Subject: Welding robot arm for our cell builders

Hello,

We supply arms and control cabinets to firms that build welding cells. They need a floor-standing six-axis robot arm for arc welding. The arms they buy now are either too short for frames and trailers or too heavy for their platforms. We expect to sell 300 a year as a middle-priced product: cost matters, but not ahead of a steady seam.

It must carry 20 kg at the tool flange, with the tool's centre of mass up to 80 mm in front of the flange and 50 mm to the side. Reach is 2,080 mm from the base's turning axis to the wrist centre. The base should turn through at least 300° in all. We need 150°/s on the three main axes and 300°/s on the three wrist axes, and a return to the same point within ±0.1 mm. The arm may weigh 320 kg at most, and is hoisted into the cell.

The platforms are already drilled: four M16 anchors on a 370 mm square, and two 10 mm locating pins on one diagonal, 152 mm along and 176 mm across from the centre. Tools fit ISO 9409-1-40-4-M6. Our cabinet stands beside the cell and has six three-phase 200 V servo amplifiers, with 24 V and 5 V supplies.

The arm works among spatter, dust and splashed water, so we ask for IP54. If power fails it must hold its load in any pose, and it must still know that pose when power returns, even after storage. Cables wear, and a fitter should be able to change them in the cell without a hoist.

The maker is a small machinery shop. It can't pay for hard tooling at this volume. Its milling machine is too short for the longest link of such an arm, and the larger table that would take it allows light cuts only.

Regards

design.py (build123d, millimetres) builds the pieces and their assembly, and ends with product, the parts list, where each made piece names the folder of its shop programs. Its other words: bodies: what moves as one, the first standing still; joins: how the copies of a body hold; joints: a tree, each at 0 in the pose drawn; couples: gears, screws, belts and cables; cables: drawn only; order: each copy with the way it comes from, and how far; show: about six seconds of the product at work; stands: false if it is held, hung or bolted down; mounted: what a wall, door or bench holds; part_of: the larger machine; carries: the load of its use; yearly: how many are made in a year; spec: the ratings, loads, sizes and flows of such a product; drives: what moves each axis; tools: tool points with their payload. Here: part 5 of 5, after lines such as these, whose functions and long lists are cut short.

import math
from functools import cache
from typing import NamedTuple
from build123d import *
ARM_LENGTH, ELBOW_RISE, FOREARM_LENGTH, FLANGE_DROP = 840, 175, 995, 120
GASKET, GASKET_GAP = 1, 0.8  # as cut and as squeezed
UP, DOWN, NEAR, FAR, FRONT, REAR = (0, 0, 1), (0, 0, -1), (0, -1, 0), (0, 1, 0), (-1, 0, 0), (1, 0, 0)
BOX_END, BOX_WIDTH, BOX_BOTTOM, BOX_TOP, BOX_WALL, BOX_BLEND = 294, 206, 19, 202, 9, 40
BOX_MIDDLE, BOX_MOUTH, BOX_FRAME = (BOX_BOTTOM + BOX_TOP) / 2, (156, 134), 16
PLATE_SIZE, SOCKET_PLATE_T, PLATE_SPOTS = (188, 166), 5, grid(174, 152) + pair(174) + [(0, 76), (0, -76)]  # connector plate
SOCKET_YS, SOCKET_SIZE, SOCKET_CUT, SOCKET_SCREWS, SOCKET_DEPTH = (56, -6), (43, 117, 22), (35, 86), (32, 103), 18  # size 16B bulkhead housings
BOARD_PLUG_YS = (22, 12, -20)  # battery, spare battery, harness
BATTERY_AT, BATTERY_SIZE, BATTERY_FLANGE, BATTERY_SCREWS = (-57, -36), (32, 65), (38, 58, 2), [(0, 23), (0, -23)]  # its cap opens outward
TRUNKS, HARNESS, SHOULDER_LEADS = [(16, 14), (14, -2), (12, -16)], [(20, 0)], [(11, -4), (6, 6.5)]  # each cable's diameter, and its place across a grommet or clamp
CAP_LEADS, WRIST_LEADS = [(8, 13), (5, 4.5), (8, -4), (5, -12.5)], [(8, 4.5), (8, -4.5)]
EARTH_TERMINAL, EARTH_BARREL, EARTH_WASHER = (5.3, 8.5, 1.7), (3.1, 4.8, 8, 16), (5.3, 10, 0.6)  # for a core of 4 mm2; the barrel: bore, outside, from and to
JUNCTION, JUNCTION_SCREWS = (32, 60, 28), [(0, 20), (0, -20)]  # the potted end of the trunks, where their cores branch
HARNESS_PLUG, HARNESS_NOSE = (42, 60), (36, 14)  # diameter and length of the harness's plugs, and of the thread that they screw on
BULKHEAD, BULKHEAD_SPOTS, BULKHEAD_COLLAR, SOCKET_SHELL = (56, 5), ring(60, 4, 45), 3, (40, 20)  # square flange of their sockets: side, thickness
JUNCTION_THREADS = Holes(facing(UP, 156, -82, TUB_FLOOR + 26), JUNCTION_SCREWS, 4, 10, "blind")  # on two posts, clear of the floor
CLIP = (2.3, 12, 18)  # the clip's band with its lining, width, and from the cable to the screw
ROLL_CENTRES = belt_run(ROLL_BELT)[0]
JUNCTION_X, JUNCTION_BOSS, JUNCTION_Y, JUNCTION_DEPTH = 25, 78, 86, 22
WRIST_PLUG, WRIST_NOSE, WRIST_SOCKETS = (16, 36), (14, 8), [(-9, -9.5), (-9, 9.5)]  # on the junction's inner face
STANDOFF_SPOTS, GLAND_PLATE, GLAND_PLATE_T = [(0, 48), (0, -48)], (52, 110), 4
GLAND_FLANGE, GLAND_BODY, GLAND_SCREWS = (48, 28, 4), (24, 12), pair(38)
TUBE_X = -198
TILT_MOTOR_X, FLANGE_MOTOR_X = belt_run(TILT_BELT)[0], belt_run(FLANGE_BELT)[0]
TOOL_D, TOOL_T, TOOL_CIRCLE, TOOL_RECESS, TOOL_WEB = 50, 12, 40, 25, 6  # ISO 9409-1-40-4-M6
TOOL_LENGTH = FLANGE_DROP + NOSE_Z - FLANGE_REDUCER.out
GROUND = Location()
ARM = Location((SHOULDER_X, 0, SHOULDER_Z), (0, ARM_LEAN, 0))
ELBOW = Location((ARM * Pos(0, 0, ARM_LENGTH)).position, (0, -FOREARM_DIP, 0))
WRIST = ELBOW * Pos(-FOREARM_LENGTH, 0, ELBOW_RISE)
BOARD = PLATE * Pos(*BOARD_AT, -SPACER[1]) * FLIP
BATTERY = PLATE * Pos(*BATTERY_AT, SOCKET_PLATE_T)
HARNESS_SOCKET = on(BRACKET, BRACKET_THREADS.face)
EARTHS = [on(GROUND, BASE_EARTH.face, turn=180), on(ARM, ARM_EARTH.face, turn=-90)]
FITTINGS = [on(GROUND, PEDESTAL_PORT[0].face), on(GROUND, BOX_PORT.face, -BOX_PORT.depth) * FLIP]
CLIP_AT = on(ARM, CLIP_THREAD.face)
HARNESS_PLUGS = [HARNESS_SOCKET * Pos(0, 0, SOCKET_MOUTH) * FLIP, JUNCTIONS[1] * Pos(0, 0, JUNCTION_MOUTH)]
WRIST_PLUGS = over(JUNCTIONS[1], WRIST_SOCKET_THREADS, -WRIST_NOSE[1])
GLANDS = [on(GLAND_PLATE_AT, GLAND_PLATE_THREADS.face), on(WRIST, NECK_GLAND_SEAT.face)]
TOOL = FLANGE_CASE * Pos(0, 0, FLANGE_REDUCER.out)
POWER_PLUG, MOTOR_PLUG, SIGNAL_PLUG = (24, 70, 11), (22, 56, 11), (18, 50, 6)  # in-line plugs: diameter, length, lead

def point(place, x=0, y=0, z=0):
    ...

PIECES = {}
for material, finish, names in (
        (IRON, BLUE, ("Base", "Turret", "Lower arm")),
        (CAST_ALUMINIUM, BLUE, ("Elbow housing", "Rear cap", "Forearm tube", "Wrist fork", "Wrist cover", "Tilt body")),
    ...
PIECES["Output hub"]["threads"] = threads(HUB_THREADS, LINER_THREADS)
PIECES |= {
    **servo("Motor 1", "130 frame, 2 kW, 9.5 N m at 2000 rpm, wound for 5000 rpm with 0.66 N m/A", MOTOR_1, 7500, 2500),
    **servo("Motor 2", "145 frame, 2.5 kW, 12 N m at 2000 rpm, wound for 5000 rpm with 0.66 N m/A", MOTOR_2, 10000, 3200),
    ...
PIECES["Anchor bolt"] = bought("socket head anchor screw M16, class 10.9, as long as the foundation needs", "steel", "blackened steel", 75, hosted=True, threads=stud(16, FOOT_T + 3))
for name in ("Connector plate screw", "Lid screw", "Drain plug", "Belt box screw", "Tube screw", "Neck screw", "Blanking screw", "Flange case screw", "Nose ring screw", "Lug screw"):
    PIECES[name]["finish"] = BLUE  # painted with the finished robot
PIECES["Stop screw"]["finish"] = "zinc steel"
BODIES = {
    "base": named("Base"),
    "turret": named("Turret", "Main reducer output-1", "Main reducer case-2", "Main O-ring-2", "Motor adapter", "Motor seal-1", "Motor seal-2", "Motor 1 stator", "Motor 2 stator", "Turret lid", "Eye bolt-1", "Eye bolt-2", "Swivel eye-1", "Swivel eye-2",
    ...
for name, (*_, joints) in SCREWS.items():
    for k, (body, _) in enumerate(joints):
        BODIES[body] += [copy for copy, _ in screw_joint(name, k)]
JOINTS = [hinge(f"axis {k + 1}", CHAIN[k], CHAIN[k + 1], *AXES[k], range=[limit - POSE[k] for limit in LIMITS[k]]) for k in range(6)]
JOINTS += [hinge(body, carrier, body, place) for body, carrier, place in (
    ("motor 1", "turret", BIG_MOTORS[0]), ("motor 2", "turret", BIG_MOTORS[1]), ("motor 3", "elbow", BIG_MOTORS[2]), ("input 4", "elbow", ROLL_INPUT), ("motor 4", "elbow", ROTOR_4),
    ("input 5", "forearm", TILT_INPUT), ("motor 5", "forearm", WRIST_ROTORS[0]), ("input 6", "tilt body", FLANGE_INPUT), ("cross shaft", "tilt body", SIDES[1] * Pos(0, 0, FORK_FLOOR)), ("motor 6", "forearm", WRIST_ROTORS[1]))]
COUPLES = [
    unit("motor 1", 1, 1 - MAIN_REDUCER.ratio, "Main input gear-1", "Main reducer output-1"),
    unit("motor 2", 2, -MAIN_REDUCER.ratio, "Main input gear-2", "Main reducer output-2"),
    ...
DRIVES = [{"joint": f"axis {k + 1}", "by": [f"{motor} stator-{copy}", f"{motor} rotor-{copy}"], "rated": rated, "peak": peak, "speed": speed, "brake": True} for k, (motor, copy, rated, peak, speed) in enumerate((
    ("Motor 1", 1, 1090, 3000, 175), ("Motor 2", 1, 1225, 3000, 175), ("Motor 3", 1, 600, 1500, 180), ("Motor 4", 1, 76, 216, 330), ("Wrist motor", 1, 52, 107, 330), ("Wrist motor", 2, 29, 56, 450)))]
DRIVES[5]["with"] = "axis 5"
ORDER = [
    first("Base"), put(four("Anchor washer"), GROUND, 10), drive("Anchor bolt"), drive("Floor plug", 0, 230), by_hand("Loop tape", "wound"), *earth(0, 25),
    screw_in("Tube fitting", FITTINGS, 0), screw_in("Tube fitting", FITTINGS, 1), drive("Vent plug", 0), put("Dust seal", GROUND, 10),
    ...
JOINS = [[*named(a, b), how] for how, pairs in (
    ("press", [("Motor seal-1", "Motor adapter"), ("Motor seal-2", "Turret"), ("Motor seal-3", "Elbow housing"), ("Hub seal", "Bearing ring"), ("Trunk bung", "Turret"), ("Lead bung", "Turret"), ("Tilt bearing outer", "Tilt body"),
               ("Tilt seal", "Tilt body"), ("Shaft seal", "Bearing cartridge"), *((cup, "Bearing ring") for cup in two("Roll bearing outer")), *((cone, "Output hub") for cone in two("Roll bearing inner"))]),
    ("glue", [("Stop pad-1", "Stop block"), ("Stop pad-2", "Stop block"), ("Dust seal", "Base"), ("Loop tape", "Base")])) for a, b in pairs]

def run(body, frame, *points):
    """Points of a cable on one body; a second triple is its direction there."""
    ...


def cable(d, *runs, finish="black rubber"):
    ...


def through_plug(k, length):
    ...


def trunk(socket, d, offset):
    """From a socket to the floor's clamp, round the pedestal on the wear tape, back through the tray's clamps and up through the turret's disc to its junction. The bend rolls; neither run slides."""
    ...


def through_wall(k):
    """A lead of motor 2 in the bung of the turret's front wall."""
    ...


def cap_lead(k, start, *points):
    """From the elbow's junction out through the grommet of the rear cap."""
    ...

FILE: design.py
def wrist_lead(k, x, *points):
    """From its plug at the elbow's junction through the rear gland, the liner, the tube and the front gland to the motor's plug. Only the length between the glands twists."""
    d, y = WRIST_LEADS[k]
    gripped = [(y, 0, z, *DOWN) for z in (GLAND_BODY[1], -GLAND_PLATE_T)]
    return cable(d, run("elbow", WRIST_PLUGS[k], (0, 0, WRIST_PLUG[1], *UP)), run("elbow", GLANDS[0], *gripped), run("forearm", ELBOW, (TUBE_X, y, ELBOW_RISE, *FRONT)), run("forearm", WRIST, (540, y, -16, *FRONT)),
                 run("forearm", GLANDS[1], *gripped), run("forearm", WRIST, *points, (x, -3.8 * y, 34, 0, -y, 0)))


# Supplies, all from the controller's cabinet, where they are fused, through the two sockets:
#   motors: three-phase 200 V from amplifiers 1 to 6, one pole of the power socket a phase
#       motor                       1     2     3     4     5, 6
#       rated, A                    14.5  18    11    4.5   2.8
#       peak for a second, A        39    39    20    8.9   4.2, 2.8    the amplifiers' limits, which give the drives' peak torques and no more
#       socket's pole, A            40    40    40    16    16
#       cores in the trunks, mm2    4     4     2.5   0.75  0.75    good for 22, 22, 13, 6 and 6 A in their bundles
#       cores in the lead, mm2      2.5   2.5   1.5   0.75  0.75
#       through the strain wave gears, at 70 %: 0.533 N m/A x 8.9 x 64.7 = 215 N m on axis 4; 0.454 x 4.2 x 80 = 107 on axis 5; 0.454 x 2.8 x 64 = 57 on axis 6
#   earth: 4 mm2 from the power socket to the base's earth screw; 4 mm2 in the harness to the lower arm's, and to each motor's frame, whose bare flange earths turret, elbow and fork
#   brakes: 24 V, 3.5 A in all, from one relay output for each axis; signal socket, then in the motors' power leads
#   encoders and thermistors: 5 V, 1 A, to the amplifiers' serial inputs; signal socket
#   encoder memory: 3.6 V, 0.3 mA, from the fused battery through the battery board into the signal trunk; the cell is changed from outside with the cabinet on
#   the two-channel stop buttons on cabinet and pendant take the torque off all amplifiers and drop the brake relays
# Three trunks, for motors 1 and 2, motors 3 to 6, and the signals, lie side by side in a greased sleeve and end at the turret's junction.
# That feeds motors 1 and 2, each through its own plug, and the harness's socket. The arm harness runs from there to the elbow's junction, which feeds motors 3 to 6.
# The arm harness is torsion cable for 180 degrees a metre, in a spatter sleeve, laid without twist at mid-range. Only its plugs' clamps and the clip grip it: axis 2 twists it 165 degrees a metre, axis 3 110.
# The wrist's leads are torsion cable for 360 degrees a metre, laid without twist at axis 4's zero: it twists the 0.69 m between their glands by 260 degrees a metre.
SOCKET_BACK, EARTH_WIRE, JUNCTION_END = BOX_END + GASKET_GAP + SOCKET_PLATE_T - SOCKET_DEPTH, "#9bbf30 plastic", JUNCTION_THREADS.face.origin.Y + JUNCTION[1] / 2
EARTH_MOUTH = (EARTH_BARREL[3], 0, EARTH_BARREL[1] / 2, *FRONT)
HARNESS_ENDS = [run(body, place, (0, 0, HARNESS_PLUG[1], 0, 0, z)) for body, place, z in zip(("turret", "elbow"), HARNESS_PLUGS, (1, -1))]
HARNESS_LOOP = [(-144, 246, 294, -0.6, 0.8, -0.1), (-178, 303, 320, -0.4, 0.6, 0.8), (-206, 312, 382, -0.4, -0.3, 0.9), (-228, 258, 427, -0.2, -1, 0.2)]
INTO_ARM = HARNESS_ENDS[0] + run("turret", GROUND, *HARNESS_LOOP) + run("lower arm", ARM, (0, 188, 0, *NEAR), (0, 126, 62, *UP))
IN_CLIP = run("lower arm", CLIP_AT, (-CLIP[2], 0, CLIP[0] + HARNESS[0][0] / 2, 0, -1, 0))
CABLES = [
    *(trunk(socket, *size) for socket, size in zip(((SOCKET_YS[0], 18), (SOCKET_YS[0], -14), (SOCKET_YS[1], 0)), TRUNKS)),
    cable(4, run("base", GROUND, (SOCKET_BACK, SOCKET_YS[0] - 12, BOX_MIDDLE - 34, *FRONT), (245, 25, 82), (261, 9, 50)), run("base", EARTHS[0], EARTH_MOUTH), finish=EARTH_WIRE),
    cable(4, INTO_ARM, IN_CLIP, run("lower arm", ARM, (0, 118, 350, *UP), (-15, 115, 365, *FRONT), (-30, 112, 350, *DOWN)), run("lower arm", EARTHS[1], EARTH_MOUTH), finish=EARTH_WIRE),  # a core of the arm harness; it leaves that behind the clip
    *(cable(2, run("base", BATTERY, (x, 0, -BATTERY_SIZE[1], *DOWN), (x, 26, -BATTERY_SIZE[1] - 8)), run("base", BOARD, (x, BOARD_PLUG_YS[0], 8, *DOWN)), finish=finish) for x, finish in ((-1.25, "red plastic"), (1.25, "black plastic"))),
    cable(4, run("base", BOARD, (0, BOARD_PLUG_YS[2], 8, *UP)), run("base", GROUND, (SOCKET_BACK, SOCKET_YS[1] - 8, BOX_MIDDLE + 24, *REAR))),
    cable(10, run("base", FITTINGS[0], (0, 0, 22, *UP)), run("base", GROUND, (200, 22, 152)), run("base", FITTINGS[1], (0, 0, 22, *DOWN)), finish="white plastic"),  # tube for reducer 1's spent grease
    cable(11, run("turret", GROUND, (140, -100, 302, *FRONT), (86, -100, 322), *through_plug(0, POWER_PLUG[1]), (-40, -94, 434), (-74, -56, 426), (-73, 10, 413, *FAR))),  # motor 1 power and brake
    cable(5, run("turret", GROUND, (140, -80, 318, *FRONT), (92, -56, 330), (88, -40, 385), (78, -34, 428), (56, -31, 448, *FRONT))),  # motor 1 encoder
    cable(11, run("turret", GROUND, (140, -87, 304, *FRONT), (70, -79, 328), (10, -78, 386), (-18, -84, 440), *through_plug(1, MOTOR_PLUG[1]), (-82, -96, 540, *FRONT), (-104, -86, 490, *DOWN), (-84, -82, 324, *DOWN),
                  *through_wall(0), (-180, -130, 300), (-216, -178, 312), (-221, -192, 343.5, *UP))),  # motor 2 power and brake
    cable(6, run("turret", GROUND, (140, -104, 315, *FRONT), (60, -120, 322), (-14, -120, 372), *through_plug(2, SIGNAL_PLUG[1]), (-78, -104, 486, *FRONT), (-92, -72, 450, *DOWN), (-90, -70, 316, *DOWN),
                 *through_wall(1), (-190, -150, 284), (-250, -200, 278), (-266, -226, 310), (-230, -232, 361, *UP))),  # motor 2 encoder
    cable(HARNESS[0][0], run("turret", GROUND, (140, -66, 308, -1, 0.5, 0), (88, 27, 315, -0.1, 1, 0.1), (83, 135, 341, -0.1, 1, 0)), run("turret", HARNESS_SOCKET, (0, 0, SOCKET_SHELL[1], *DOWN))),  # tail to the harness's socket
    cable(HARNESS[0][0], INTO_ARM, IN_CLIP, run("lower arm", ARM, (0, 126, ARM_LENGTH - 62, *UP), (0, 188, ARM_LENGTH, *FAR)),
          run("elbow", ELBOW, (0, 215, 0, *FAR), (8, 275, 60, 0.15, 0, 1), (17, 275, 115, 0.15, 0, 1), (JUNCTION_X, 215, ELBOW_RISE, *NEAR)), HARNESS_ENDS[1]),  # arm harness
    cap_lead(0, (16, 5), (141, 3, 138, 1, 0, -1), (148, 1, 121, 0, -0.15, -1), (132, -60, 68, -0.3, -1, -0.6), (106, -157, 17, -0.6, -1, -0.5), (81.5, -172, 9, *FRONT)),  # motor 3 power and brake
    cap_lead(1, (16, -5), (149, -7, 118, 0.4, -0.5, -1), (136, -110, 57, -0.1, -1, -0.7), (89, -196, 1, -1, -0.9, -0.4), (64, -212, 0, *FRONT)),  # motor 3 encoder
    cap_lead(2, (6, -10), (144, -24, 136, 0.7, -1, -0.9), (134, -62, 106, -1, -1, -0.7), (58, -116, 73, -1, -0.5, 0), (27, -129, 99, *UP), (34, -ROLL_CENTRES, 123, 0.7, 0, 1)),  # motor 4 power and brake
    cap_lead(3, (6, 10), (137, -30, 139, 0.6, -1, -0.8), (127, -56, 118, -1, -1, -0.7), (84, -110, 83, -1, -0.9, 0), (70, -125, 101, *UP), (80, -ROLL_CENTRES, 121, 1, 0, 1)),  # motor 4 encoder
    wrist_lead(0, TILT_MOTOR_X + 22.5, (208, 6, 37, *FRONT), (180, 6, 39, *FRONT)),  # motor 5
    wrist_lead(1, FLANGE_MOTOR_X - 22.5, (208, -6, 37, *FRONT), (196, -6, 38, *FRONT)),  # motor 6
]

product = {
    "name": "Six-axis welding robot arm",
    "yearly": 300,
    "pieces": PIECES,
    "bodies": BODIES,
    "joins": JOINS,
    "joints": JOINTS,
    "couples": COUPLES,
    "drives": DRIVES,
    "tools": [{"on": "Tool flange-1", "at": point(TOOL, z=TOOL_LENGTH), "payload_kg": 20}],
    "cables": CABLES,
    "order": ORDER,
    "stands": False,
    "mounted": ["Base-1"],
    "part_of": "welding cell",
    "carries": [{"on": ["Tool flange-1"], "newtons": 200}],
    # The covers without a gasket are bedded in liquid sealant, which is no piece
    "spec": {"grams": 273000, "volts": 200, "ip": 54, "mates": [["Tool flange-1", f"PCD {TOOL_CIRCLE}"]]},
    "show": [
        {"move": {"axis 1": -45, "axis 2": 50, "axis 3": -28, "axis 4": -35, "axis 5": -30, "axis 6": -190}, "seconds": 1.5},
        {"move": {"axis 2": 68, "axis 3": -34, "axis 5": -48}, "seconds": 0.8},
        {"move": {"axis 1": 0, "axis 2": 60, "axis 3": -20, "axis 4": 0, "axis 5": -52, "axis 6": 0}, "seconds": 1.2, "steady": True},
        {"move": {"axis 1": 45, "axis 2": 68, "axis 3": -34, "axis 4": 35, "axis 5": -48, "axis 6": 190}, "seconds": 1.2, "steady": True},
        {"move": {f"axis {k}": 0 for k in range(1, 7)}, "seconds": 1.5},
    ],
}
